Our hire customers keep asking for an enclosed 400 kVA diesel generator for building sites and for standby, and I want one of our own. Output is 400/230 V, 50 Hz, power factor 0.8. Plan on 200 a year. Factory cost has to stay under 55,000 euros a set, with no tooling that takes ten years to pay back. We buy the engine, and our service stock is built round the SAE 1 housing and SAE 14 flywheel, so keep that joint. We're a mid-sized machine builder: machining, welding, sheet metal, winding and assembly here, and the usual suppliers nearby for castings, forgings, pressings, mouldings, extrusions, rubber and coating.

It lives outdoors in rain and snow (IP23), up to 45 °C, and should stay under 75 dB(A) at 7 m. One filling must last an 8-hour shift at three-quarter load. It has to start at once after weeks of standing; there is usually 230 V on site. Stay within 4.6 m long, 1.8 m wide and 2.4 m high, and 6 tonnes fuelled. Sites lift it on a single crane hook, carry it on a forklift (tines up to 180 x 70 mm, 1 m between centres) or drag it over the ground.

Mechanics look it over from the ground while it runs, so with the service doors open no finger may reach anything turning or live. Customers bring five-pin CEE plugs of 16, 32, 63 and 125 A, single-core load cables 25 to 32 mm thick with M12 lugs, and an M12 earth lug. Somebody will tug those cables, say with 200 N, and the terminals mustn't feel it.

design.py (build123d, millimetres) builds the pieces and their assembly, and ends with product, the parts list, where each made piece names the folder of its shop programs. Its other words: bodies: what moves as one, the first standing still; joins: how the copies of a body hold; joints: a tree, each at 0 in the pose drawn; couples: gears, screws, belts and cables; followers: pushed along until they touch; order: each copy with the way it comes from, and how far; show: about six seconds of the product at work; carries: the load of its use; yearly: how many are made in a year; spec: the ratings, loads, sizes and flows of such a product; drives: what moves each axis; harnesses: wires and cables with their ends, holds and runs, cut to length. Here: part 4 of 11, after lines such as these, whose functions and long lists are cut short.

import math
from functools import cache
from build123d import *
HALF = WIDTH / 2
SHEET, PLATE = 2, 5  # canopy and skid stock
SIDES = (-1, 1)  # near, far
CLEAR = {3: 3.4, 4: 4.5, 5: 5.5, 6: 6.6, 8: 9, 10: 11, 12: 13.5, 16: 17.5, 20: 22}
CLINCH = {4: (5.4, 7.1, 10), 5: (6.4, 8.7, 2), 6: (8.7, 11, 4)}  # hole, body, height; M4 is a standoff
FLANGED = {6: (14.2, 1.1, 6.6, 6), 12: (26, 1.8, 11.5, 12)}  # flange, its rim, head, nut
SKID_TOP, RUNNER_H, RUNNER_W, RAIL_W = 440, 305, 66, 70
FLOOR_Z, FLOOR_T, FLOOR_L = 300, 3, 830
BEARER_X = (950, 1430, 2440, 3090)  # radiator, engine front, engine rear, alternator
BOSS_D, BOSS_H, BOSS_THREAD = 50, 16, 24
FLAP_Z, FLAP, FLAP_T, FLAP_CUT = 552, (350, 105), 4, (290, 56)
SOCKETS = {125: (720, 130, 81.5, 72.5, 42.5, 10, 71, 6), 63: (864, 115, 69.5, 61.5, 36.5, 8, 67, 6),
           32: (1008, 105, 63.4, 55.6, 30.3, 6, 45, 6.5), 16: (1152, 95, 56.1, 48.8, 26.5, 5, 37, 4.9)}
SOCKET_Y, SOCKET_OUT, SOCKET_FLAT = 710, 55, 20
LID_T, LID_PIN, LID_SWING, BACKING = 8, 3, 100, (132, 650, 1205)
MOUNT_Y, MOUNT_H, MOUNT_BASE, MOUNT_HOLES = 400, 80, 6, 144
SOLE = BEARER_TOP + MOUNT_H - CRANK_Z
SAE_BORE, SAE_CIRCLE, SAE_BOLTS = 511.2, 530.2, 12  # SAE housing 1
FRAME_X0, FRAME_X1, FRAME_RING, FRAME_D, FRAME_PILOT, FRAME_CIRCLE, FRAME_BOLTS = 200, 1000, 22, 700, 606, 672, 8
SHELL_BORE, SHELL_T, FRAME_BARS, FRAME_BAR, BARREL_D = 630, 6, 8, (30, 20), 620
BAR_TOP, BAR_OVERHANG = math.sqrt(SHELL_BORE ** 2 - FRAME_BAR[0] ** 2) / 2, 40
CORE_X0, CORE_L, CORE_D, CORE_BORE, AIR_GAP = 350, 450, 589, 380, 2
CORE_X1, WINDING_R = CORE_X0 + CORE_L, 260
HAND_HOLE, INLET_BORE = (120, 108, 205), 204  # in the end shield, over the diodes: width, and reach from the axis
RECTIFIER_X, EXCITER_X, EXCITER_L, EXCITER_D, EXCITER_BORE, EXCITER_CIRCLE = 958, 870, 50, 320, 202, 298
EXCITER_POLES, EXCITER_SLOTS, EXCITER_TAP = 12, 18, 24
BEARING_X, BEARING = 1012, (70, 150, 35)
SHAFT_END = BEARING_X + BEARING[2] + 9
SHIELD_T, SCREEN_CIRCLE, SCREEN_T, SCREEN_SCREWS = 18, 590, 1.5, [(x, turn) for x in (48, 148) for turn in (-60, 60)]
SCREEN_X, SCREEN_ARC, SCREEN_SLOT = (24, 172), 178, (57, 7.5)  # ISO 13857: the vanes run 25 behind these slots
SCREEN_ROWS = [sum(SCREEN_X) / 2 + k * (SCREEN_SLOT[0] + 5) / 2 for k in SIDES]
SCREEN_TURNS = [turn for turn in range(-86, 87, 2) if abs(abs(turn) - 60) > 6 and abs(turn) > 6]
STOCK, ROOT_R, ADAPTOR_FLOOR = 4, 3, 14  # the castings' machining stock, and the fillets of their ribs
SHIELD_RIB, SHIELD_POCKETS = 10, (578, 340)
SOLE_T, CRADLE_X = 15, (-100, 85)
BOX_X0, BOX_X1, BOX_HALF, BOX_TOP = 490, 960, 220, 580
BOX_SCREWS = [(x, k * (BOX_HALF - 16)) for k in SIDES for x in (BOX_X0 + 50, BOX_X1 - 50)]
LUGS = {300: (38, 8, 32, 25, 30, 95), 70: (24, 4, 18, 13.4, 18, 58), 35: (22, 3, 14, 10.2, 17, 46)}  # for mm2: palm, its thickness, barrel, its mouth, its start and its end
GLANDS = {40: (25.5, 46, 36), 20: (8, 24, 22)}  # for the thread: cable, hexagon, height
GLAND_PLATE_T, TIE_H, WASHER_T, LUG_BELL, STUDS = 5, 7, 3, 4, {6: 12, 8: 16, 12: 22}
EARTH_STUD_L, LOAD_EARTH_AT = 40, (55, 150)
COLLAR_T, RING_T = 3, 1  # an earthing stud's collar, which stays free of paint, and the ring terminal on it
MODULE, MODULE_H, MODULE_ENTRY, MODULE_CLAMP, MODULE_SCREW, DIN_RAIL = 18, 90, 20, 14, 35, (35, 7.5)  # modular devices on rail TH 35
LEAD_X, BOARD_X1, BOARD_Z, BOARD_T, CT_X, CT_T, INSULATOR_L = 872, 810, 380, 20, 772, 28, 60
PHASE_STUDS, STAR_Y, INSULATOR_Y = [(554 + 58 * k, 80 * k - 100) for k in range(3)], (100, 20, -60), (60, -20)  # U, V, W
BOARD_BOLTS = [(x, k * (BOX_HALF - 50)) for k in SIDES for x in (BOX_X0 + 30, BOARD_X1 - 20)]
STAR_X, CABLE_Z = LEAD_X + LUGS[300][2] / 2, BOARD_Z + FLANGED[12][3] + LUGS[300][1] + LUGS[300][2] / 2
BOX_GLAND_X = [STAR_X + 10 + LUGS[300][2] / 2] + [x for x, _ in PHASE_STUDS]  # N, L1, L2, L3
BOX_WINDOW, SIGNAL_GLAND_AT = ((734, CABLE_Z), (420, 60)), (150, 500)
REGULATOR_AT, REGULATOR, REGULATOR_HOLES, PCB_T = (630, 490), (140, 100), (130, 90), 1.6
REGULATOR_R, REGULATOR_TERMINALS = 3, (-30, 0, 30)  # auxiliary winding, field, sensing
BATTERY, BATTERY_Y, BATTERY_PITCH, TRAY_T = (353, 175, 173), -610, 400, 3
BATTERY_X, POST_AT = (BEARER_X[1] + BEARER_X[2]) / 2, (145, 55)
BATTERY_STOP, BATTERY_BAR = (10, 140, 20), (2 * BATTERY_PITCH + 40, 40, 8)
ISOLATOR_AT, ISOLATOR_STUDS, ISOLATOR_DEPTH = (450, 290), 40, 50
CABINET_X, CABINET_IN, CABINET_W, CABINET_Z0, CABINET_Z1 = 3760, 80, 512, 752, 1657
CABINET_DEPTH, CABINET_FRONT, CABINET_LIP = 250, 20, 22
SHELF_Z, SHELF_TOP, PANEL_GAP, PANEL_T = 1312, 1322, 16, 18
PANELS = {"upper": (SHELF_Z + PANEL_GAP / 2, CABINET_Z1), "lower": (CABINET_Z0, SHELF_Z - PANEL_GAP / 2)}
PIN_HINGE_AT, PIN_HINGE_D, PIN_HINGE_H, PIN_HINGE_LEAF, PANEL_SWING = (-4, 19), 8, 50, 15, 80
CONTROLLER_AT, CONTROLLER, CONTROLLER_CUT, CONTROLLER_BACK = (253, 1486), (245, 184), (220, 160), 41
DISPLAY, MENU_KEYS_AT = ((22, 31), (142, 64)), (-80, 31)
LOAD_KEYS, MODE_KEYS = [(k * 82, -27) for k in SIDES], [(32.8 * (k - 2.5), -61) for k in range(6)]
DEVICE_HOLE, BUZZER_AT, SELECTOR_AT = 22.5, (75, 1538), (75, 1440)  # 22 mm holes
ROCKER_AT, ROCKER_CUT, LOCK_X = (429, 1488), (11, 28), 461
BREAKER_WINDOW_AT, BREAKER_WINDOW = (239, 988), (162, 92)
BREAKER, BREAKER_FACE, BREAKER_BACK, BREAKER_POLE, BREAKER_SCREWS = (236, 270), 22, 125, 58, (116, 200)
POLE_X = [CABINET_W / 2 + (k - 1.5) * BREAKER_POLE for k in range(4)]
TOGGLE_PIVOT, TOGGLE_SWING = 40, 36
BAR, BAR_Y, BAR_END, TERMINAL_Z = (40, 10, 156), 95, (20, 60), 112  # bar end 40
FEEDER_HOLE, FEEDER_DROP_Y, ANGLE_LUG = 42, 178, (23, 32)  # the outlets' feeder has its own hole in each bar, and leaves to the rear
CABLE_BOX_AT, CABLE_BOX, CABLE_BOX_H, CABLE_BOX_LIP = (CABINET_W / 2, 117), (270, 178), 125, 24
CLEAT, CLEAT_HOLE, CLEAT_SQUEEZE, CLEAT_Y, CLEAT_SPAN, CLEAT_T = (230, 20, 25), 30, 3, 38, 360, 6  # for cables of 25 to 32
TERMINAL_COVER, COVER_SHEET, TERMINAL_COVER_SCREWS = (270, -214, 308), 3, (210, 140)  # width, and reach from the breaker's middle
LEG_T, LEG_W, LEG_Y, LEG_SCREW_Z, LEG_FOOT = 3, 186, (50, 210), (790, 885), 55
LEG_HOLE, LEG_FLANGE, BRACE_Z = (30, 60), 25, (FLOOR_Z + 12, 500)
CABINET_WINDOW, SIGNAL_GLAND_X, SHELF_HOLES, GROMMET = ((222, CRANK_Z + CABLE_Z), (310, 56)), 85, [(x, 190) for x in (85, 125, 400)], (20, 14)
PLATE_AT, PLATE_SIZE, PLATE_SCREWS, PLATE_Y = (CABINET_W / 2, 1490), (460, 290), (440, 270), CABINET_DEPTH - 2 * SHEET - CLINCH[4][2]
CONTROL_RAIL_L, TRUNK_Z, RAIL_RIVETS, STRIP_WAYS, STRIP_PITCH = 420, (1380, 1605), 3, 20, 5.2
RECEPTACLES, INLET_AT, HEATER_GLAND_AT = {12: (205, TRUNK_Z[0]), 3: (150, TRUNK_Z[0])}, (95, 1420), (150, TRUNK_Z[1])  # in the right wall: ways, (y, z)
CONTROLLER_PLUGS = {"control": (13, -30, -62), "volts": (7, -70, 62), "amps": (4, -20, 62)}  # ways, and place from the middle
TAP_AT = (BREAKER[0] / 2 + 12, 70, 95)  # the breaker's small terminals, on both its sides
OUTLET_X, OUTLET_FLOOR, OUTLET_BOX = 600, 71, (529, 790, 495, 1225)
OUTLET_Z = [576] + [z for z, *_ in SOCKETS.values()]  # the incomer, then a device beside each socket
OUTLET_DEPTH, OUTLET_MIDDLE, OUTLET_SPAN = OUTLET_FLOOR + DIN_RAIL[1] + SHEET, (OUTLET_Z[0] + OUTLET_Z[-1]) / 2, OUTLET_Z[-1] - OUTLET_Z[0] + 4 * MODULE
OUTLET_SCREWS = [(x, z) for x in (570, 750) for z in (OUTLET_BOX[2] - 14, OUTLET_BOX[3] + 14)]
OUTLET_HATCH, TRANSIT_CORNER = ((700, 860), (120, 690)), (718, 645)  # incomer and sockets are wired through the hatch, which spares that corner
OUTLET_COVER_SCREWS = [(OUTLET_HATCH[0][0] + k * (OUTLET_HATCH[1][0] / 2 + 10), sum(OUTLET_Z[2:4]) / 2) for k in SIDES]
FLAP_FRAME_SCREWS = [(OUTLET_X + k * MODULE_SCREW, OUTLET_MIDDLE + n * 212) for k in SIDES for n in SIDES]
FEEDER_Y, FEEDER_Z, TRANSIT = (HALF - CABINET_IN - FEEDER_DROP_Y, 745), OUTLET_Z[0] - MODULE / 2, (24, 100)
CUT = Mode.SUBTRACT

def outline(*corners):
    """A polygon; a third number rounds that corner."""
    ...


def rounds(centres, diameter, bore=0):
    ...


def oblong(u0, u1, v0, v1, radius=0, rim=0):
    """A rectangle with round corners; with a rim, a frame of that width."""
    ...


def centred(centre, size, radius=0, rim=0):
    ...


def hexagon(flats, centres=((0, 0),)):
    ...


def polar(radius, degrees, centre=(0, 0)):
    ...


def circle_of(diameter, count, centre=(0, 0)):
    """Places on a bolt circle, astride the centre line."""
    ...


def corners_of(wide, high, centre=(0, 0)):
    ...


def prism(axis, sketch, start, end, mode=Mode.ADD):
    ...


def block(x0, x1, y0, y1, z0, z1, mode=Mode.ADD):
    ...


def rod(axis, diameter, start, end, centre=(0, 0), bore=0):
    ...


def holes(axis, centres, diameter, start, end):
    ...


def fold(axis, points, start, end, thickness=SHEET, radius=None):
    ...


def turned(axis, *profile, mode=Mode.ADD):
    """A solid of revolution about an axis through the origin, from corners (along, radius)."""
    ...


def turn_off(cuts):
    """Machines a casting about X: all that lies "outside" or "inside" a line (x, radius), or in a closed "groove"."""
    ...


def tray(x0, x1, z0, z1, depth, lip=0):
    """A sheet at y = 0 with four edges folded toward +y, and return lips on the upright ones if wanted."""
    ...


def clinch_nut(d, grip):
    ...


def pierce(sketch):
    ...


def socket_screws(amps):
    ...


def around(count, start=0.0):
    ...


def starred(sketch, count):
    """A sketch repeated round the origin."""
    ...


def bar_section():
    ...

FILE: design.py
def make_frame_bar():
    """Welded along the back of the pressed core."""
    with BuildPart() as part:
        prism("X", bar_section(), CORE_X0 - BAR_OVERHANG, CORE_X1 + BAR_OVERHANG)
    return part.part


def make_sole_plate():
    with BuildPart() as part:
        prism("Z", centred((0, 0), (240, 2 * MOUNT_Y + 110), 15), SOLE, SOLE + SOLE_T)
        holes("Z", [(0, k * MOUNT_Y) for k in SIDES], CLEAR[16], SOLE, SOLE + SOLE_T)
    return part.part


def make_cradle():
    edge = [(MOUNT_Y + 40, SOLE + SOLE_T), (MOUNT_Y + 40, SOLE + 45), (310, -150)]
    with BuildPart() as part:
        prism("X", outline(*edge, *[(-y, z) for y, z in edge[::-1]]), 0, SOLE_T)
        holes("X", [(0, 0)], SHELL_BORE + 2 * SHELL_T, 0, SOLE_T)
    return part.part


def make_frame_eye():
    with BuildPart() as part:
        prism("Y", outline((-70, 0), (70, 0), (35, 95, 30), (-35, 95, 30)), -SOLE_T / 2, SOLE_T / 2)
        holes("Y", [(0, 50)], 40, -SOLE_T, SOLE_T)
    return part.part


def adaptor_body():
    """The outside of the casting, parted at the face of its large flange."""
    barrel, rim, front, seat, back = BARREL_D / 2 + STOCK, FRAME_D / 2 + STOCK, -5 - STOCK, FRAME_X0 - SHIELD_T - STOCK, FRAME_X0 + 5 + STOCK
    turned("X", (front, 0), (front, 260), (-STOCK, 266), (-STOCK, barrel - 1, 3), (seat, barrel + 3, 6), (seat, rim, 3), (FRAME_X0 + STOCK, rim + 1),
           (FRAME_X0 + STOCK, barrel), (back, barrel - 6), (back, 0))


def adaptor_room(reach, mode):
    """The cored inside, which runs on by `reach` at both ends."""
    bore, wall, floor, back = 244 - STOCK, BARREL_D / 2 - 14, ADAPTOR_FLOOR + STOCK, FRAME_X0 + 5 + STOCK
    turned("X", (-5 - STOCK - reach, 0), (-5 - STOCK - reach, bore - 4), (-5 - STOCK, bore - 1), (floor, bore), (floor, wall - 5, 6), (back, wall),
           (back + reach, wall - 4), (back + reach, 0), mode=mode)


def adaptor_windows(mode, inset=0):
    half = 115 - inset
    for turn in around(6):
        extrude(turn * Pos(0, 0, 255) * oblong(35, 161, -half, half, 20), amount=75, mode=mode)


def adaptor_cuts():
    spigot, barrel, rim, pilot, seat, back, air = SAE_BORE / 2 - 0.05, BARREL_D / 2, FRAME_D / 2, FRAME_PILOT / 2 - 0.05, FRAME_X0 - SHIELD_T, FRAME_X0 + 5, 3 * STOCK
    return [("outside", [(-5 - air, 230), (-5, 230), (-5, spigot - 1), (-4, spigot), (0, spigot), (0, barrel - 1), (1, barrel), (seat - 3, barrel),
                         (seat, barrel + 3), (seat, rim - 1), (seat + 1, rim),
                         (FRAME_X0, rim), (FRAME_X0, pilot), (back - 1, pilot), (back, pilot - 1), (back, 280), (back + air, 280)]),
            ("inside", [(-5 - air, 244), (ADAPTOR_FLOOR, 244), (ADAPTOR_FLOOR, 280), (ADAPTOR_FLOOR + air, 280)])]


def make_adaptor():
    """SAE adaptor 1; the blower's air leaves by its windows, which also give a spanner room."""
    with BuildPart() as part:
        adaptor_body()
        adaptor_room(STOCK, CUT)
        adaptor_windows(CUT)
        turn_off(adaptor_cuts())
        holes("X", circle_of(SAE_CIRCLE, SAE_BOLTS), CLEAR[10], 0, ADAPTOR_FLOOR)
        holes("X", circle_of(FRAME_CIRCLE, FRAME_BOLTS), CLEAR[12], FRAME_X0 - SHIELD_T, FRAME_X0)
        for x, turn in SCREEN_SCREWS:
            for side in around(2, 90 + turn):
                extrude(side * Pos(x, 0, BARREL_D / 2 - 25) * rounds([(0, 0)], 6), amount=26, mode=CUT)
    return part.part


def make_outlet_screen():
    r = BARREL_D / 2
    with BuildPart() as part:
        revolve(Rot(90 - SCREEN_ARC / 2, 0, 0) * oblong(*SCREEN_X, r, r + SCREEN_T), Axis.X, SCREEN_ARC)
        with Locations(*[Rot(turn, 0, 0) * Pos(x, 0, r) for x in SCREEN_ROWS for turn in SCREEN_TURNS]):
            Box(*SCREEN_SLOT, 10, mode=CUT)
        with Locations(*[Rot(turn, 0, 0) * Pos(x, 0, r) for x, turn in SCREEN_SCREWS]):
            Cylinder(CLEAR[6] / 2, 10, mode=CUT)
    return part.part


def shield_casting():
    """Parted at its back. Six pockets, each with an air inlet in its floor, leave ribs from the exciter's ring to the rim."""
    web, back, floor, ring = FRAME_X1 + 4, FRAME_X1 + SHIELD_T + STOCK, SHAFT_END + 4, EXCITER_X + EXCITER_L - 4 - STOCK
    seat, rim, spigot = BEARING[1] / 2 - STOCK, FRAME_D / 2 + STOCK, FRAME_X1 - 5 - STOCK
    turned("X", (floor - STOCK, 0), (floor - STOCK, seat - 2, 4), (web, seat), (web, 136, ROOT_R), (ring, 138), (ring, 175), (ring + 16, 176, ROOT_R),
           (web - 6, 283, ROOT_R), (spigot, 284), (spigot, 307), (FRAME_X1 - STOCK, 313), (FRAME_X1 - STOCK, rim, 3), (back, rim + 1),
           (back, 97, ROOT_R), (floor + 14, 95, 8), (floor + 14, 0))
    with BuildSketch(mode=Mode.PRIVATE) as sector:
        add(outline((0, SHIELD_RIB), *[polar(rim, turn, (0, SHIELD_RIB)) for turn in (60, 120)]))
        add(rounds([(0, 0)], *SHIELD_POCKETS), mode=Mode.INTERSECT)
        fillet(sector.vertices(), 12)
    with BuildPart(mode=Mode.PRIVATE) as pocket:
        extrude(Plane.YZ.offset(ring - 1) * sector.sketch, amount=web - ring + 1, taper=2)
        fillet(pocket.edges().group_by(Axis.X)[-1], ROOT_R)
        loft([Plane.YZ.offset(x) * outline((-70 - d, 192 - d, 15), (70 + d, 192 - d, 15), (100 + d, 252 + d, 15), (0, 280 + d, 100),
                                           (-100 - d, 252 + d, 15)) for x, d in ((web - 1, 1), (back, 0))])
    add([turn * pocket.part for turn in around(6)], mode=CUT)
    wide, low, high = HAND_HOLE
    for turn in around(2):  # a hand reaches the diodes when the inlet screen is off
        extrude(turn * (Plane.YZ.offset(back) * oblong(-wide / 2, wide / 2, low, high, 15)), amount=ring - back, taper=-2, mode=CUT)


def shield_cuts():
    back, pilot, seat, rim, face, floor, air = FRAME_X1 + SHIELD_T, FRAME_PILOT / 2 - 0.05, BEARING[1] / 2, FRAME_D / 2, EXCITER_X + EXCITER_L, SHAFT_END + 4, 3 * STOCK
    recess, middle = EXCITER_D / 2 + 0.05, BEARING_X + BEARING[2] / 2
    return [("outside", [(FRAME_X1 - 5 - air, 280), (FRAME_X1 - 5, 280), (FRAME_X1 - 5, pilot - 1), (FRAME_X1 - 4, pilot), (FRAME_X1, pilot),
                         (FRAME_X1, rim), (back - 1, rim), (back, rim - 1), (back, INLET_BORE / 2 - 1),
                         (back + air, INLET_BORE / 2 - 1)]),
            ("groove", [(face - 4 - air, 130), (face, 130), (face, recess), (face - 3, recess), (face - 4, recess + 1), (face - 4, 180),
                        (face - 4 - air, 180)]),
            ("inside", [(FRAME_X1, seat + 2), (FRAME_X1 + 8, seat), (floor, seat)]),
            ("groove", [(middle - 2.4, seat - 1), (middle + 2.4, seat - 1), (middle + 2.4, seat + 2.8), (middle - 2.4, seat + 2.8)])]


def make_end_shield():
    """Carries the bearing, which floats along its bore, and the exciter's stator."""
    back, face = FRAME_X1 + SHIELD_T, EXCITER_X + EXCITER_L
    with BuildPart() as part:
        shield_casting()
        turn_off(shield_cuts())
        holes("X", circle_of(FRAME_CIRCLE, FRAME_BOLTS), CLEAR[12], FRAME_X1, back)
        holes("X", circle_of(EXCITER_CIRCLE, 4), 8, face, face + EXCITER_TAP)
        holes("X", circle_of(EXCITER_CIRCLE, 4), 6.8, face, face + EXCITER_TAP + 4)
        holes("X", circle_of(SCREEN_CIRCLE, 4), 6, FRAME_X1 - 5, back)
    return part.part


def make_inlet_screen():
    with BuildPart() as part:
        rod("X", SCREEN_CIRCLE + 30, 0, SCREEN_T, bore=INLET_BORE)
        for reach, count in (((114, 180), 60), ((188, 282), 108)):
            prism("X", starred(oblong(-SCREEN_SLOT[1] / 2, SCREEN_SLOT[1] / 2, *reach), count), 0, SCREEN_T, CUT)
        holes("X", circle_of(SCREEN_CIRCLE, 4), CLEAR[6], 0, SCREEN_T)
    return part.part


def make_bearing_inner():
    with BuildPart() as part:
        rod("Z", 95.6, 0, BEARING[2], bore=BEARING[0])
    return part.part


def make_bearing_o_ring():
    with BuildPart() as part:
        Torus((149 + 3.5) / 2, 3.5 / 2)
    return part.part


def make_bearing_outer():
    with BuildPart() as part:
        rod("Z", BEARING[1], 0, BEARING[2], bore=96)
    return part.part


BOX_FOOT = math.sqrt((SHELL_BORE / 2 + SHELL_T) ** 2 - (BOX_HALF - SHEET) ** 2)


def box_side():
    fold("X", [(BOX_HALF, BOX_FOOT), (BOX_HALF, BOX_TOP), (BOX_HALF - 28, BOX_TOP)], BOX_X0, BOX_X1)
    holes("Z", BOX_SCREWS[2:], CLINCH[6][0], BOX_TOP - SHEET, BOX_TOP)


def make_box_side():
    with BuildPart() as part:
        box_side()
        holes("Y", [(BOX_X0 + BOX_X1 - x, z) for x, z in corners_of(*REGULATOR_HOLES, REGULATOR_AT)], CLINCH[4][0], 0, BOX_HALF)
    return part.part


def make_box_outlet_side():
    with BuildPart() as part:
        box_side()
        cable_window(BOX_WINDOW, BOX_HALF)
    return part.part


def box_end():
    half, top = BOX_HALF - SHEET, BOX_TOP - SHEET
    prism("X", outline((-half, BOX_FOOT + 5), (half, BOX_FOOT + 5), (half, top, 3), (-half, top, 3)), 0, SHEET)
    holes("X", [(0, 0)], SHELL_BORE + 2 * SHELL_T, 0, SHEET)


def make_box_end():
    with BuildPart() as part:
        box_end()
    return part.part


def make_box_back():
    with BuildPart() as part:
        box_end()
        holes("X", [(y, CABLE_Z) for y in INSULATOR_Y], CLEAR[8], 0, SHEET)
        holes("X", [SIGNAL_GLAND_AT], 20.3, 0, SHEET)  # gland hole M20
    return part.part


def make_box_lid():
    with BuildPart() as part:
        fold("Y", [(BOX_X1 + 4, -20), (BOX_X1 + 4, SHEET), (BOX_X0 - 4, SHEET), (BOX_X0 - 4, -20)], -BOX_HALF, BOX_HALF)
        holes("Z", BOX_SCREWS, CLEAR[6], 0, SHEET)
    return part.part


def make_board_bracket():
    wall, top, half = BOX_HALF - SHEET, BOARD_Z - BOARD_T, (BOARD_BOLTS[1][0] - BOARD_BOLTS[0][0]) / 2
    with BuildPart() as part:
        fold("X", [(wall, top - 40), (wall, top), (wall - 65, top)], -half - 15, half + 15, LEG_T)
        holes("Z", [(k * half, BOARD_BOLTS[2][1]) for k in SIDES], CLINCH[6][0], top - LEG_T, top)
    return part.part


def make_terminal_board():
    with BuildPart() as part:
        block(BOX_X0 + 10, BOARD_X1, 35 - BOX_HALF, BOX_HALF - 35, BOARD_Z - BOARD_T, BOARD_Z)
        for places, d in board_holes():
            holes("Z", places, d, 0, BOARD_Z)
    return part.part


def board_holes():
    return (PHASE_STUDS, 12.5), (BOARD_BOLTS, CLEAR[6]), ([(CT_X - 8, y + k * 27) for _, y in PHASE_STUDS for k in SIDES], 5)


def make_star_bar():
    """Joins the three winding ends, and gives the neutral."""
    with BuildPart() as part:
        block(0, BAR[1], STAR_Y[2] - 20, STAR_Y[0] + 20, -BAR[0] / 2, BAR[0] / 2)
        for places, d in ((STAR_Y, 12), (INSULATOR_Y, 8)):
            holes("X", [(y, 0) for y in places], CLEAR[d], 0, BAR[1])
    return part.part


def make_insulator():
    with BuildPart() as part:
        half = [(14, 0), (14, 4), (0, 4), (0, 15), (8, 15), (14, 12, 4), (22, 18, 2)]
        turned("X", *half, *[(INSULATOR_L - x, *rest) for x, *rest in half[::-1]])
    return part.part


CT_AXIS = FLANGED[12][3] + LUGS[300][2] / 2


def make_current_transformer():
    with BuildPart() as part:
        prism("X", outline((-35, 0), (35, 0), (35, 66, 10), (-35, 66, 10)), 0, CT_T)
        block(4, CT_T - 4, -16, 16, 66, 76)
        block(-15, 0, -35, 35, 0, 4)
        holes("X", [(0, CT_AXIS)], 40, 0, CT_T)
        holes("Z", [(-8, k * 27) for k in SIDES], CLEAR[5], 0, 4)
    return part.part


def make_regulator():
    """The voltage regulator's bare board."""
    with BuildPart() as part:
        prism("Z", centred((0, 0), REGULATOR, REGULATOR_R), 0, PCB_T)
        holes("Z", corners_of(*REGULATOR_HOLES), 4.3, 0, PCB_T)
    return part.part


# ---------------------------------------------------------------- Wiring parts
def lug(size):
    """Tubular, for M12: the palm lies on z = 0, and the cable leaves along x."""
    wide, thick, barrel, mouth, start, end = LUGS[size]
    prism("Z", outline((-wide / 2, -wide / 2, 8), (start + 6, -wide / 2), (start + 6, wide / 2), (-wide / 2, wide / 2, 8)), 0, thick)
    rod("X", barrel - 0.2, start, end, (0, barrel / 2))
    holes("X", [(0, barrel / 2)], mouth, end - LUG_BELL, end)
    holes("Z", [(0, 0)], 13, 0, thick)


def make_lug_300():
    with BuildPart() as part:
        lug(300)
    return part.part


def make_angle_lug():
    """For 35 mm2: the barrel stands square on the palm."""
    (wide, thick, barrel, mouth, *_), (reach, high) = LUGS[35], ANGLE_LUG
    with BuildPart() as part:
        prism("Z", outline((-wide / 2, -wide / 2, 8), (wide / 2, -wide / 2), (reach, -5), (reach, 5), (wide / 2, wide / 2), (-wide / 2, wide / 2, 8)),
              0, thick)
        rod("Z", barrel, 0, high, (reach, 0))
        holes("Z", [(reach, 0)], mouth, high - LUG_BELL, high)
        holes("Z", [(0, 0)], 13, 0, thick)
    return part.part


def make_lug_70():
    with BuildPart() as part:
        lug(70)
    return part.part


def make_lug_35():
    with BuildPart() as part:
        lug(35)
    return part.part


def gland(size):
    cable, flats, high = GLANDS[size]
    turned("Z", (-10, 0), (-10, size / 2), (0, size / 2), (0, flats / 2 - 1), (high, flats / 2 - 1, size / 5), (high, 0))
    for z0, z1 in ((0, 5), (0.4 * high, 0.75 * high)):
        prism("Z", hexagon(flats), z0, z1)
    holes("Z", [(0, 0)], cable, 0, high)
    holes("Z", [(0, 0)], size - 6, -10, high / 3)


def make_large_gland():
    with BuildPart() as part:
        gland(40)
    return part.part


def make_small_gland():
    with BuildPart() as part:
        gland(20)
    return part.part


def make_gland_nut():
    with BuildPart() as part:
        prism("Z", hexagon(26), 0, 6)
        holes("Z", [(0, 0)], 20, 0, 6)
    return part.part


def window_screws(window):
    (x, z), (wide, high) = window
    return [(x + i * (wide / 2 - 10), z + k * (high / 2 + 9)) for i in SIDES for k in SIDES]


def cable_window(window, face):
    prism("Y", centred(*window, 10), face - SHEET, face, CUT)
    holes("Y", window_screws(window), CLINCH[5][0], face - SHEET, face)


def gland_plate(window, glands):
    """Aluminium, so that no steel closes round a single phase."""
    centre, (wide, high) = window
    prism("Y", centred(centre, (wide + 20, high + 36), 6), 0, GLAND_PLATE_T)
    holes("Y", window_screws(window), CLEAR[5], 0, GLAND_PLATE_T)
    for x, d in glands:
        holes("Y", [(x, centre[1])], d + 0.3, 0, GLAND_PLATE_T)


def make_box_gland_plate():
    with BuildPart() as part:
        gland_plate(BOX_WINDOW, [(x, 40) for x in BOX_GLAND_X])
    return part.part


def make_cabinet_gland_plate():
    with BuildPart() as part:
        gland_plate(CABINET_WINDOW, [(x, 40) for x in POLE_X] + [(SIGNAL_GLAND_X, 20)])
    return part.part


def make_large_gland_nut():
    with BuildPart() as part:
        prism("Z", hexagon(46), 0, 5)
        holes("Z", [(0, 0)], 40, 0, 5)
    return part.part


def make_earth_stud():
    with BuildPart() as part:
        rod("Z", 28, -COLLAR_T, 0)
        rod("Z", 12, 0, EARTH_STUD_L)
    return part.part


def make_standoff():
    with BuildPart() as part:
        clinch_nut(4, SHEET)
    return part.part


def make_grommet():
    hole, bore = GROMMET[0] / 2, GROMMET[1] / 2
    with BuildPart() as part:
        turned("Z", (2, bore, 1), (2, hole + 2, 1), (0, hole + 2), (0, hole), (-SHEET, hole), (-SHEET, hole + 1), (-SHEET - 2, hole - 1),
               (-SHEET - 2, bore))
    return part.part


def make_transit():
    """A grommet for five single cores."""
    with BuildPart() as part:
        prism("Y", centred((0, 0), (TRANSIT[0] + 8, TRANSIT[1] + 8), 12), 0, 3)
        prism("Y", centred((0, 0), TRANSIT, 8), -LEG_T, 0)
        holes("Y", [(0, k * MODULE) for k in range(-2, 3)], 11, -LEG_T, 3)
    return part.part


def make_tie_mount():
    """The bundle lies along y."""
    with BuildPart() as part:
        fold("X", [(-16, 0), (-7, 0), (-4, TIE_H - 1.5), (4, TIE_H - 1.5), (7, 0), (16, 0)], -4, 4, 1.5, 0.5)
    return part.part

def din_rail(length):
    """TH 35: the lips' face is y = 0, the back lies toward +y."""
    half, deep = DIN_RAIL[0] / 2, DIN_RAIL[1]
    fold("X", [(0, half), (0, 12.5), (deep - 1, 12.5), (deep - 1, -12.5), (0, -12.5), (0, -half)], -length / 2, length / 2, 1, 0.3)
    holes("Y", [(x, 0) for x in rail_rivets(length)], 4.1, 0, deep)


def rail_rivets(length):
    return [(length - 20) * (k / (RAIL_RIVETS - 1) - 0.5) for k in range(RAIL_RIVETS)]


def make_control_rail():
    with BuildPart() as part:
        din_rail(CONTROL_RAIL_L)
    return part.part


def make_outlet_rail():
    with BuildPart() as part:
        din_rail(OUTLET_SPAN + 50)
    return part.part


def modular(wide, ways, mouth, front=70, pitch=None):
    """A device with a DIN foot, and so many terminals at its top and its bottom."""
    lip, pitch = DIN_RAIL[0] / 2 + 0.15, pitch or wide / ways
    side = [(0, lip), (1.2, lip), (1.2, lip - 0.8), (5, lip + 0.5), (5, lip + 2), (-8, lip + 2), (-8, lip + 3.5), (5, lip + 3.5), (5, MODULE_H / 2),
            (-44, MODULE_H / 2), (-44, 22.5), (-front, 22.5)]
    prism("X", outline(*side, *[(y, -z) for y, z in side[::-1]]), 0.1 - wide / 2, wide / 2 - 0.1)
    places = [(k - (ways - 1) / 2) * pitch for k in range(ways)]
    for k in SIDES:
        holes("Z", [(x, -MODULE_ENTRY) for x in places], mouth, k * (MODULE_H / 2 - MODULE_CLAMP), k * MODULE_H / 2)
    holes("Y", [(x, k * MODULE_SCREW) for x in places for k in SIDES], min(mouth, 7), -44, -38)


def toggled(poles, mouth=11):
    modular(poles * MODULE, poles, mouth)
    prism("X", outline((-70, -8), (-80, 6), (-78, 11), (-70, 4)), 3 - poles * MODULE / 2, poles * MODULE / 2 - 3)


def make_mains_breaker():
    with BuildPart() as part:
        toggled(2, 6)
    return part.part


def make_incomer():
    with BuildPart() as part:
        toggled(4)
    return part.part


def make_outlet_breaker_125():
    with BuildPart() as part:
        toggled(4)
    return part.part


def make_outlet_breaker_63():
    with BuildPart() as part:
        toggled(4)
    return part.part


def make_outlet_breaker_32():
    with BuildPart() as part:
        toggled(4)
    return part.part


def make_outlet_breaker_16():
    with BuildPart() as part:
        toggled(4)
    return part.part


def make_fuse_holder():
    with BuildPart() as part:
        modular(4 * MODULE, 4, 7, 62)
        for k in range(4):
            prism("Y", centred(((k - 1.5) * MODULE, 0), (13, 38)), -70, -62)
    return part.part


def make_relay():
    with BuildPart() as part:
        modular(MODULE, 4, 3, 60)
    return part.part


def make_charger():
    with BuildPart() as part:
        modular(3 * MODULE, 3, 4, 110, 8)
    return part.part


def make_terminal_strip():
    with BuildPart() as part:
        modular(STRIP_WAYS * STRIP_PITCH, STRIP_WAYS, 3.6, 46)
    return part.part


def make_meter_terminals():
    with BuildPart() as part:
        modular(32, 4, 4, 52)
    return part.part


def make_earth_terminal():
    with BuildPart() as part:
        modular(MODULE, 1, 11, 50)
    return part.part


def make_comb():
    """Four insulated bars of 35 mm2, with a pin for each pole. Its back lies against the box."""
    with BuildPart() as part:
        block(-OUTLET_SPAN / 2, OUTLET_SPAN / 2, -MODULE_ENTRY - 12, 12 - MODULE_ENTRY, MODULE_H / 2, OUTLET_X - OUTLET_BOX[0] - SHEET - 0.1)
        with Locations(*[(z - OUTLET_MIDDLE + (k - 1.5) * MODULE, -MODULE_ENTRY, MODULE_H / 2 - 6) for z in OUTLET_Z for k in range(4)]):
            Cylinder(5.5, 12)
    return part.part


def transit_corner(lap):
    x, z = TRANSIT_CORNER
    return oblong(x + lap, HALF, SKID_TOP, z - lap, 10)


def make_outlet_box():
    """Covers the backs of the sockets, and carries their breakers."""
    x0, x1, z0, z1 = OUTLET_BOX
    with BuildSketch() as hatch:
        add(centred(*OUTLET_HATCH, 10))
        add(transit_corner(0), mode=CUT)
    with BuildPart() as part:
        fold("X", [(2 * SHEET, z0 - 25), (2 * SHEET, z0), (OUTLET_DEPTH, z0), (OUTLET_DEPTH, z1), (2 * SHEET, z1), (2 * SHEET, z1 + 25)],
             x0 + 2 * SHEET, x1 - 2 * SHEET)
        fold("Z", [(x1, SHEET), (x1, OUTLET_DEPTH), (x0, OUTLET_DEPTH), (x0, SHEET)], z0 + 2 * SHEET, z1 - 2 * SHEET)
        holes("Y", [(OUTLET_X, OUTLET_MIDDLE + z) for z in rail_rivets(OUTLET_SPAN + 50)], 4.1, OUTLET_FLOOR, OUTLET_DEPTH)
        prism("Y", centred((FEEDER_Y[1], FEEDER_Z), TRANSIT, 8), OUTLET_FLOOR, OUTLET_DEPTH, CUT)
        holes("Y", OUTLET_SCREWS, CLINCH[5][0], 0, 2 * SHEET)
        prism("Y", hatch.sketch, OUTLET_FLOOR, OUTLET_DEPTH, CUT)
        holes("Y", OUTLET_COVER_SCREWS, CLINCH[5][0], OUTLET_FLOOR, OUTLET_DEPTH)
    return part.part


def make_outlet_cover():
    (x, z), (wide, high) = OUTLET_HATCH
    half = wide / 2 + 24
    with BuildPart() as part:
        fold("Z", [(x - half, 16), (x - half, 0), (x + half, 0), (x + half, 16)], z - high / 2 - 12, z + high / 2 + 12)
        prism("Y", transit_corner(9), 0, 16, CUT)
        holes("Y", OUTLET_COVER_SCREWS, CLEAR[5], 0, SHEET)
    return part.part


FLAP_HINGE, FLAP_KNUCKLES = (OUTLET_X - 32, -16), [OUTLET_MIDDLE + k * 170 for k in SIDES]


def make_flap_frame():
    x, y = FLAP_HINGE
    with BuildPart() as part:
        prism("Y", centred((OUTLET_X, OUTLET_MIDDLE), (84, OUTLET_SPAN + 40), 6, 18), -4, 0)
        prism("Y", centred((OUTLET_X, OUTLET_MIDDLE), (56, OUTLET_SPAN + 12), 3, 4), -14, -4)
        for z in FLAP_KNUCKLES:
            for k in SIDES:
                prism("Z", oblong(x - 3, x + 3, y - 3, -1, 2), z + k * 15, z + k * 22)
            rod("Z", LID_PIN, z - 15, z + 15, FLAP_HINGE)
        holes("Y", FLAP_FRAME_SCREWS, CLEAR[5], -4, 0)
    return part.part


def make_flap_lid():
    with BuildPart() as part:
        prism("Y", centred((OUTLET_X, OUTLET_MIDDLE), (56, OUTLET_SPAN + 12), 3), -17, -14)
        prism("Y", centred((OUTLET_X + 28, OUTLET_MIDDLE), (16, 60), 3), -17, -14)  # finger tab
        for z in FLAP_KNUCKLES:
            block(FLAP_HINGE[0], OUTLET_X, -17, -14, z - 14.8, z + 14.8)
            rod("Z", 7, z - 14.8, z + 14.8, FLAP_HINGE)
            holes("Z", [FLAP_HINGE], LID_PIN + 0.2, z - 15, z + 15)
    return part.part


def backing_screws():
    return [(SOCKET_Y + u, z + v) for amps, (z, *_) in SOCKETS.items() for u, v in socket_screws(amps)]


def make_socket_backing():
    """Stiffens the wall against the pull of a plug, and takes the sockets' screws."""
    wide, z0, z1 = BACKING
    with BuildPart() as part:
        prism("Y", oblong(SOCKET_Y - wide / 2, SOCKET_Y + wide / 2, z0, z1, 6), 0, PLATE)
        for z, _, outside, *_ in SOCKETS.values():
            holes("Y", [(SOCKET_Y, z)], outside + 26, 0, PLATE)
        holes("Y", backing_screws(), 5, 0, PLATE)
    return part.part


def deutsch(ways):
    """The mouth of a DT socket."""
    return {12: 34, 6: 20.5}.get(ways, 18), 16.5


def deutsch_socket(place, ways):
    """The mouth, 15 deep under z = 0, with the wedge lock in its middle."""
    with Locations(place):
        Box(*deutsch(ways), 15, align=(Align.CENTER, Align.CENTER, Align.MAX), mode=CUT)
        Box(deutsch(ways)[0] - 10, 2, 15, align=(Align.CENTER, Align.CENTER, Align.MAX))


def panel_socket(mouth):
    """It snaps into a cut-out 4 larger than its mouth; z points outward."""
    wide, high = mouth
    prism("Z", centred((0, 0), (wide + 10, high + 10), 3), 0, 3)
    prism("Z", centred((0, 0), (wide + 3.8, high + 3.8)), -24, 0)
    prism("Y", outline((-wide / 2 - 2.6, -SHEET), (-wide / 2 - 1, -12), (wide / 2 + 1, -12), (wide / 2 + 2.6, -SHEET)), -3, 3)


def make_engine_receptacle():
    with BuildPart() as part:
        panel_socket(deutsch(12))
        deutsch_socket(Pos(0, 0, 3), 12)
    return part.part


def make_stop_receptacle():
    with BuildPart() as part:
        panel_socket(deutsch(3))
        deutsch_socket(Pos(0, 0, 3), 3)
    return part.part


INLET_MOUTH = (29, 21)  # IEC 60320 C20


def make_mains_inlet():
    with BuildPart() as part:
        panel_socket(INLET_MOUTH)
        prism("Z", centred((0, 0), INLET_MOUTH), -12, 3, CUT)
        for at in ((-6.5, -4), (6.5, -4), (0, 4)):
            prism("Z", centred(at, (4.8, 2)), -12, -1)
    return part.part


# ---------------------------------------------------------------- Batteries
def make_battery_tray():
    half, wide = BATTERY_X - BEARER_X[1], BATTERY[1] / 2 + TRAY_T + 0.3
    with BuildPart() as part:
        fold("X", [(-wide, 45), (-wide, 0), (wide, 0), (wide, 45)], -half - 40, half + 40, TRAY_T)
        holes("Z", [(k * half, 0) for k in SIDES], CLEAR[12], 0, TRAY_T)
        holes("Z", [(k * BATTERY_PITCH, 0) for k in (-1, 0, 1)], CLEAR[8], 0, TRAY_T)
    return part.part


def make_battery():
    """Battery posts + and -: 19.5 and 17.9 at the foot, taper 1 in 9."""
    long, wide, high = BATTERY
    with BuildPart() as part:
        prism("Z", centred((0, 0), (long, wide), 8), 0, high)
        chamfer(part.edges().group_by(Axis.Z)[0], 3)
        for k, foot in zip(SIDES, (17.9, 19.5)):
            with Locations((k * POST_AT[0], POST_AT[1], high)):
                Cone(foot / 2, (foot - 17 / 9) / 2, 17, align=(Align.CENTER, Align.CENTER, Align.MIN))
    return part.part


def make_battery_stop():
    with BuildPart() as part:
        prism("Z", centred((0, 0), BATTERY_STOP[:2]), 0, BATTERY_STOP[2])
    return part.part


def make_battery_bar():
    with BuildPart() as part:
        prism("Z", centred((0, 0), BATTERY_BAR[:2]), 0, BATTERY_BAR[2])
        holes("Z", [(k * BATTERY_PITCH, 0) for k in (-1, 0, 1)], CLEAR[8], 0, BATTERY_BAR[2])
    return part.part


CLAMP_Z, CLAMP_L = 9, 42


def post_clamp(foot):
    """A split ring with its pinch bolt, and a barrel for 70 mm2 along x."""
    rod("Z", 32, 1, 16)
    block(-30, 0, -7, 7, 1, 16)
    prism("Y", Pos(-23, CLAMP_Z) * hexagon(10), -12, 12)
    rod("X", 16.6, 10, CLAMP_L, (0, CLAMP_Z))
    block(-30, 0, -1, 1, 1, 16, CUT)
    rod("Y", 6, -1, 1, (-23, CLAMP_Z))
    turned("Z", (0, 0), (0, foot / 2), (18, foot / 2 - 1), (18, 0), mode=CUT)


def make_plus_clamp():
    with BuildPart() as part:
        post_clamp(19.5)
    return part.part


def make_minus_clamp():
    with BuildPart() as part:
        post_clamp(17.9)
    return part.part


def make_isolator_bracket():
    with BuildPart() as part:
        fold("Z", [(-40, 0), (40, 0), (40, 30)], 2 * TRAY_T - ISOLATOR_AT[1], 45, TRAY_T)
        holes("Y", [(0, 0)], DEVICE_HOLE, 0, TRAY_T)
    return part.part


def make_isolator_body():
    with BuildPart() as part:
        rod("Y", 68, TRAY_T, ISOLATOR_DEPTH)
        rod("Y", 22, -14, TRAY_T, bore=12.1)
        prism("Y", rounds([(k * ISOLATOR_STUDS / 2, 0) for k in SIDES], 12), ISOLATOR_DEPTH, ISOLATOR_DEPTH + 20)
    return part.part


def make_isolator_knob():
    with BuildPart() as part:
        rod("Y", 12, -14, TRAY_T)
        prism("Y", oblong(-9, 9, -14, 36, 6), -30, -14)
    return part.part


def make_fuse_box():
    """Its tab goes on the starter's stud; the plug comes along z."""
    with BuildPart() as part:
        prism("Z", oblong(-11, 30, -11, 11, 5), 0, 2)
        prism("Z", oblong(26, 62, -20, 20, 3), 0, 30)
        holes("Z", [(0, 0)], 13, 0, 2)
        deutsch_socket(Pos(44, 0, 30), 2)
    return part.part


def make_jacket_heater():
    with BuildPart() as part:
        turned("Z", (-100, 0), (-100, 9), (-14, 9), (-14, BOSS_THREAD / 2), (0, BOSS_THREAD / 2), (0, 16), (12, 16), (12, 26), (50, 26, 4), (50, 0))
        prism("Z", hexagon(36), 0, 12)
    return part.part


# ---------------------------------------------------------------- Control cabinet
def make_cabinet_shell():
    front = CABINET_FRONT
    with BuildPart() as part:
        fold("Z", [(CABINET_W - CABINET_LIP, front), (CABINET_W, front), (CABINET_W, CABINET_DEPTH), (0, CABINET_DEPTH), (0, front),
                   (CABINET_LIP, front)], CABINET_Z0, CABINET_Z1)
        holes("X", [(y, z) for y in LEG_Y for z in LEG_SCREW_Z], CLEAR[8], 0, CABINET_W)
        cable_window(CABINET_WINDOW, CABINET_DEPTH)
        holes("Y", corners_of(*PLATE_SCREWS, PLATE_AT), CLINCH[4][0], CABINET_DEPTH - SHEET, CABINET_DEPTH)
        holes("X", [HEATER_GLAND_AT], 20.3, CABINET_W - SHEET, CABINET_W)
        for at, (wide, high) in [(at, deutsch(ways)) for ways, at in RECEPTACLES.items()] + [(INLET_AT, INLET_MOUTH)]:
            prism("X", centred(at, (wide + 4, high + 4)), CABINET_W - SHEET, CABINET_W, CUT)
    return part.part


def deck():
    front, back = CABINET_FRONT + SHEET, CABINET_DEPTH - SHEET
    fold("X", [(back, -14), (back, 0), (front, 0), (front, -20)], 2 * SHEET, CABINET_W - 2 * SHEET)
    block(SHEET, CABINET_W - SHEET, front + 2 * SHEET, back - 2 * SHEET, -SHEET, 0)


def make_cabinet_top():
    with BuildPart() as part:
        deck()
    return part.part


def make_cabinet_shelf():
    with BuildPart() as part:
        deck()
        holes("Z", SHELF_HOLES, GROMMET[0], -SHEET, 0)
    return part.part


FEEDER_ASIDE = polar(ANGLE_LUG[0], 45)[0]
CABLE_BOX_SCREWS = corners_of(CABLE_BOX[0] + CABLE_BOX_LIP + 4, 110, CABLE_BOX_AT)


def in_cable_box(inset, radius):
    return centred(CABLE_BOX_AT, [size - 2 * inset for size in CABLE_BOX], radius)


def make_cabinet_floor():
    with BuildPart() as part:
        deck()
        prism("Z", in_cable_box(7, 10), -SHEET, 0, CUT)
        holes("Z", CABLE_BOX_SCREWS, CLINCH[5][0], -SHEET, 0)
    return part.part


def make_cable_box():
    """Insulating, under the cabinet's floor: it holds the ends of the bars and the barrel of a 300 mm2 lug on either hole"""
    (x0, y0), *_, (x1, y1) = corners_of(*CABLE_BOX, CABLE_BOX_AT)
    low, lip, zone = -CABLE_BOX_H, -COVER_SHEET, 2 * COVER_SHEET
    with BuildPart() as part:
        fold("Y", [(x0 - CABLE_BOX_LIP, lip), (x0, lip), (x0, low), (x1, low), (x1, lip), (x1 + CABLE_BOX_LIP, lip)], y0 + zone, y1 - zone, COVER_SHEET)
        fold("X", [(y0, 0), (y0, low), (y1, low), (y1, 0)], x0 + zone, x1 - zone, COVER_SHEET)
        prism("Z", in_cable_box(15, 10), low, low + COVER_SHEET, CUT)
        holes("Z", CABLE_BOX_SCREWS, CLEAR[5], lip, 0)
    return part.part


def make_floor_membrane():
    """Closes the cable box 95 below the bars; the load cables are pushed through its slits"""
    with BuildPart() as part:
        prism("Z", in_cable_box(COVER_SHEET, 10), -FLAP_T, 0)
        holes("Z", [(x + FEEDER_ASIDE, FEEDER_DROP_Y) for x in POLE_X], 17, -FLAP_T, 0)
        for x in POLE_X:
            for slit in ((44, 2), (2, 44)):
                prism("Z", centred((x, BAR_Y - BAR[1] - LUGS[300][2] / 2), slit), -FLAP_T, 0, CUT)
    return part.part


CLEAT_SCREWS = [(k * BREAKER_POLE, 0) for k in SIDES]


def make_cleat_bracket():
    """Stands in the sill behind the cable flap, and takes the pull of the load cables off the bars"""
    half, foot, top = CLEAT_SPAN / 2, SKID_TOP + SHEET - FLAP_Z, -CLEAT[2]
    with BuildPart() as part:
        fold("Y", [(half, foot), (half, top), (-half, top), (-half, foot)], -CLEAT[1], CLEAT[1], CLEAT_T)
        holes("Z", CLEAT_SCREWS, 8, top - CLEAT_T, top)
    return part.part


def make_cable_cleat():
    """One of two like halves; its beds are shallower than the cables, so that the screws squeeze these"""
    long, thick, high = CLEAT
    with BuildPart() as part:
        block(-long / 2, long / 2, -thick / 2, thick / 2, 0, high)
        holes("Y", [(x - CABINET_W / 2, -CLEAT_SQUEEZE) for x in POLE_X], CLEAT_HOLE, -thick, thick)
        holes("Z", CLEAT_SCREWS, CLEAR[8], 0, high)
    return part.part


def make_mounting_plate():
    with BuildPart() as part:
        prism("Y", centred((0, 0), PLATE_SIZE, 5), 0, SHEET)
        pierce(rounds(corners_of(*PLATE_SCREWS), CLEAR[4]))
        pierce(rounds([(x, 0) for x in rail_rivets(CONTROL_RAIL_L)], 4.1))
    return part.part


BREAKER_AT, BRIDGE_H = (CABINET_W / 2, BREAKER_WINDOW_AT[1]), 250


def make_breaker_bridge():
    with BuildPart() as part:
        fold("Z", [(SHEET, BREAKER_BACK + 35), (SHEET, BREAKER_BACK), (CABINET_W - SHEET, BREAKER_BACK), (CABINET_W - SHEET, BREAKER_BACK + 35)],
             BREAKER_AT[1] - BRIDGE_H / 2, BREAKER_AT[1] + BRIDGE_H / 2, LEG_T)
        holes("Y", corners_of(*BREAKER_SCREWS, BREAKER_AT), CLEAR[6], BREAKER_BACK, BREAKER_BACK + LEG_T)
    return part.part


def cabinet_leg(back):
    """Its rear edge, on the side `back`, is folded outward from the floor up to the cabinet."""
    half, edge = (LEG_Y[1] - LEG_Y[0]) / 2, back * (LEG_W / 2 + 2 * LEG_T)
    fold("Y", [(-LEG_T, LEG_SCREW_Z[1] + 20), (-LEG_T, FLOOR_Z), (LEG_FOOT, FLOOR_Z)], -LEG_W / 2, LEG_W / 2, LEG_T)
    fold("Z", [(0, 0), (0, edge), (-LEG_FLANGE, edge)][::back], BRACE_Z[0], CABINET_Z0 + 15, LEG_T)
    holes("X", [(k * half, z) for k in SIDES for z in LEG_SCREW_Z], CLEAR[8], -LEG_T, 0)
    holes("Z", [(LEG_HOLE[0], k * LEG_HOLE[1]) for k in SIDES], CLEAR[8], FLOOR_Z, FLOOR_Z + LEG_T)


def make_leg_brace():
    """Welded between the legs below the sill's height, it makes a frame of them"""
    (low, high), back = BRACE_Z, LEG_W / 2
    with BuildPart() as part:
        fold("X", [(back, low), (back, high), (back - 18, high)], 0, CABINET_W, LEG_T)
    return part.part


def make_cabinet_leg():
    with BuildPart() as part:
        cabinet_leg(-1)
    return part.part


def make_feeder_leg():
    with BuildPart() as part:
        cabinet_leg(1)
        prism("X", centred((HALF - CABINET_IN - FEEDER_Y[0] - sum(LEG_Y) / 2, FEEDER_Z), TRANSIT, 8), -LEG_T, 0, CUT)  # the outlets' feeder passes here
    return part.part


def lock_at(panel):
    return LOCK_X, sum(PANELS[panel]) / 2 - 4


def make_instrument_door():
    with BuildPart() as part:
        tray(0, CABINET_W, *PANELS["upper"], PANEL_T)
        pierce(centred(CONTROLLER_AT, CONTROLLER_CUT))
        pierce(centred(ROCKER_AT, ROCKER_CUT))
        pierce(rounds([BUZZER_AT, SELECTOR_AT, lock_at("upper")], DEVICE_HOLE))
    return part.part


def make_breaker_door():
    with BuildPart() as part:
        tray(0, CABINET_W, *PANELS["lower"], PANEL_T)
        pierce(centred(BREAKER_WINDOW_AT, BREAKER_WINDOW))
        pierce(rounds([lock_at("lower")], DEVICE_HOLE))
    return part.part


def knuckle(way):
    rod("Z", PIN_HINGE_D - 1, 0, way * PIN_HINGE_H / 2)
    block(1, PIN_HINGE_D / 2, -way, -way * PIN_HINGE_LEAF, 0, way * PIN_HINGE_H / 2)


def make_pin_hinge_foot():
    with BuildPart() as part:
        knuckle(-1)
        holes("Z", [(0, 0)], 4, -PIN_HINGE_H, 0)
    return part.part


def make_pin_hinge_top():
    with BuildPart() as part:
        knuckle(1)
        holes("Z", [(0, 0)], 4.2, 0, PIN_HINGE_H)
    return part.part


def make_hinge_pin():
    with BuildPart() as part:
        rod("Z", 4, -PIN_HINGE_H / 2, PIN_HINGE_H / 2 + 0.3)
        rod("Z", 7, PIN_HINGE_H / 2 + 0.3, PIN_HINGE_H / 2 + 2.3)
    return part.part


def make_controller():
    """Bowed bezel, display, five menu keys, two load keys and six mode keys."""
    (wide, high), bow = CONTROLLER, 8
    with BuildPart() as part:
        with BuildSketch(Plane.XZ) as bezel:
            with BuildLine():
                for k in SIDES:
                    ThreePointArc((-wide / 2, k * (high / 2 - bow)), (0, k * high / 2), (wide / 2, k * (high / 2 - bow)))
                    Line((k * wide / 2, bow - high / 2), (k * wide / 2, high / 2 - bow))
            make_face()
            fillet(bezel.vertices(), 18)
        extrude(amount=13)
        with BuildSketch(Plane.XZ.offset(8)):
            add(bezel.sketch_local)
            offset(amount=-12)
        extrude(amount=5, mode=CUT)
        fillet(part.edges().group_by(Axis.Y)[0], 4.5)
        prism("Y", centred(*DISPLAY, 3), -8, -7, CUT)
        prism("Y", rounds([MENU_KEYS_AT, *[polar(16, 90 * k, MENU_KEYS_AT) for k in range(4)]], 11), -11, -8)
        prism("Y", rounds(LOAD_KEYS + MODE_KEYS, 16), -11, -8)
        fillet(part.edges().filter_by(GeomType.CIRCLE).filter_by(Plane.XZ).filter_by_position(Axis.Y, -11.1, -10.9), 1.5)
        holes("Y", [(x + 8, z + 10) for x, z in MODE_KEYS[:4]] + [(x, -40) for x in (-82, -42, -36, 36, 42, 82)], 3, -8, -7.5)  # lamps
        prism("Y", centred((0, 0), (CONTROLLER_CUT[0] - 0.6, CONTROLLER_CUT[1] - 0.6), 3), 0, CONTROLLER_BACK)
        for ways, x, z in CONTROLLER_PLUGS.values():
            prism("Y", centred((x, z), (5.08 * ways + 0.6, 15.4)), CONTROLLER_BACK - 8.2, CONTROLLER_BACK, CUT)
            prism("Y", rounds([(x + 5.08 * (k - (ways - 1) / 2), z) for k in range(ways)], 1.2), CONTROLLER_BACK - 8.2, CONTROLLER_BACK)
    return part.part


def make_display():
    with BuildPart() as part:
        prism("Y", centred(*DISPLAY, 3), -8, -7)
    return part.part


def make_controller_clip():
    with BuildPart() as part:
        block(0, 10, SHEET, 30, -8, 8)
    return part.part


def device_neck(length):
    """22 mm device: a threaded neck through the panel."""
    rod("Y", 22, 0, length)


def make_device_nut():
    with BuildPart() as part:
        prism("Y", hexagon(27), 0, 6)
        holes("Y", [(0, 0)], 22, 0, 6)
    return part.part


def make_buzzer():
    with BuildPart() as part:
        turned("Y", (0, 0), (0, 15), (-14, 14, 2), (-14, 0))
        holes("Y", circle_of(16, 6), 3, -14, -11)
        device_neck(45)
    return part.part


def make_selector_body():
    with BuildPart() as part:
        turned("Y", (0, 0), (0, 15), (-9, 14.5, 2), (-9, 0))
        device_neck(50)
        holes("Y", [(0, 0)], 12.1, -9, 10)
    return part.part


def make_selector_knob():
    with BuildPart() as part:
        rod("Y", 12, -9, 10)
        rod("Y", 23, -12, -9)
        prism("Y", Rot(0, 0, 45) * centred((0, 0), (7, 28), 3), -26, -12)
    return part.part


def make_stop_body():
    with BuildPart() as part:
        rod("Y", 29, -10, 0)
        device_neck(48)
        holes("Y", [(0, 0)], 14.1, -10, 15)
    return part.part


def make_stop_button():
    with BuildPart() as part:
        turned("Y", (10, 0), (10, 7), (-15, 7), (-15, 14), (-20, 20), (-30, 20, 5), (-31, 0))
    return part.part


def make_rocker_switch():
    wide, high = ROCKER_CUT
    with BuildPart() as part:
        prism("Y", centred((0, 0), (wide + 3, high + 3), 1), -2, 0)
        prism("X", outline((-2, -12), (-7, -12), (-3.5, 0), (-3, 12), (-2, 12)), -4.5, 4.5)
        prism("Y", centred((0, 0), (wide - 0.2, high - 0.2)), 0, 22)
        prism("X", outline((SHEET, -high / 2 - 0.6), (12, 1 - high / 2), (12, high / 2 - 1), (SHEET, high / 2 + 0.6)), -2, 2)
    return part.part


def make_lock_body():
    with BuildPart() as part:
        prism("Y", oblong(-15, 15, -25, 16, 13), -4, 0)
        rod("Y", 28, -16, -4)
        device_neck(CABINET_FRONT + SHEET)
        holes("Y", [(0, 0)], 14.1, -16, CABINET_FRONT + SHEET)
    return part.part


CAM_Y, CAM_T, CAM_SQUARE = CABINET_FRONT + SHEET, 3, 7


def make_lock_spindle():
    with BuildPart() as part:
        rod("Y", 23, -19, -16)
        rod("Y", 14, -16, CAM_Y)
        prism("Y", centred((0, 0), (CAM_SQUARE, CAM_SQUARE)), CAM_Y, CAM_Y + CAM_T)
        prism("Y", centred((0, 0), (10, 2)), -19, -14, CUT)
        holes("Y", [(0, 0)], 5, CAM_Y + CAM_T - 12, CAM_Y + CAM_T)
    return part.part


def make_lock_cam():
    with BuildPart() as part:
        prism("Y", oblong(-10, CABINET_W - LOCK_X - 9, -9, 9, 5), CAM_Y, CAM_Y + CAM_T)
        prism("Y", centred((0, 0), (CAM_SQUARE + 0.1, CAM_SQUARE + 0.1)), CAM_Y, CAM_Y + CAM_T, CUT)
    return part.part


def make_breaker_case():
    middle, toggle = BREAKER_WINDOW_AT[0] - BREAKER_AT[0], POLE_X[1] - BREAKER_AT[0]
    with BuildPart() as part:
        prism("Y", centred((0, 0), BREAKER, 4), BREAKER_FACE, BREAKER_BACK)
        block(-TAP_AT[0], TAP_AT[0], TAP_AT[1] - 24, TAP_AT[1] + 24, TAP_AT[2] - 10, TAP_AT[2] + 10)  # voltage taps and shunt trip
        prism("Y", centred((middle, 0), (BREAKER_WINDOW[0] + 30, BREAKER_WINDOW[1] + 10), 3), 4, BREAKER_FACE)
        prism("Y", centred((toggle, 0), (64, 80), 5), -1, 4)
        fillet(part.edges().group_by(Axis.Y)[0], 2)
        prism("Y", rounds([(middle + k * 64, -30) for k in SIDES], 9), 2, 4)  # trip and test buttons
        rod("Y", 5, 3, 4, (middle + 64, -19))  # overload lamp
        prism("Y", centred((middle + 64, -3), (10, 6), 1), 4, 10, CUT)  # test socket
        block(toggle - 17, toggle + 17, -1, TOGGLE_PIVOT + 12, -28, 28, CUT)
        rod("X", 8, toggle - 17, toggle + 17, (TOGGLE_PIVOT, 0))
        for x in POLE_X:
            for k in SIDES:
                prism("Y", centred((x - BREAKER_AT[0], k * (TERMINAL_Z + 5)), (BAR[0] + 3, 56)), BREAKER_FACE, BAR_Y, CUT)
        holes("Y", [(x - BREAKER_AT[0], k * TERMINAL_Z) for x in POLE_X for k in SIDES], 12, BAR_Y, BAR_Y + 22)
        holes("Y", corners_of(*BREAKER_SCREWS), CLEAR[6], BREAKER_FACE, BREAKER_BACK)
        holes("Y", corners_of(*BREAKER_SCREWS), 11, BREAKER_FACE, BREAKER_BACK - 38)
        holes("Y", corners_of(*TERMINAL_COVER_SCREWS), 4, BREAKER_FACE, BREAKER_FACE + 10)
    return part.part


def make_breaker_toggle():
    with BuildPart() as part:
        prism("X", Rot(0, 0, TOGGLE_SWING / 2) * oblong(-TOGGLE_PIVOT - 42, 9, -9, 9, 4), -16.9, 16.9)
        holes("X", [(0, 0)], 8.1, -17, 17)
    return part.part
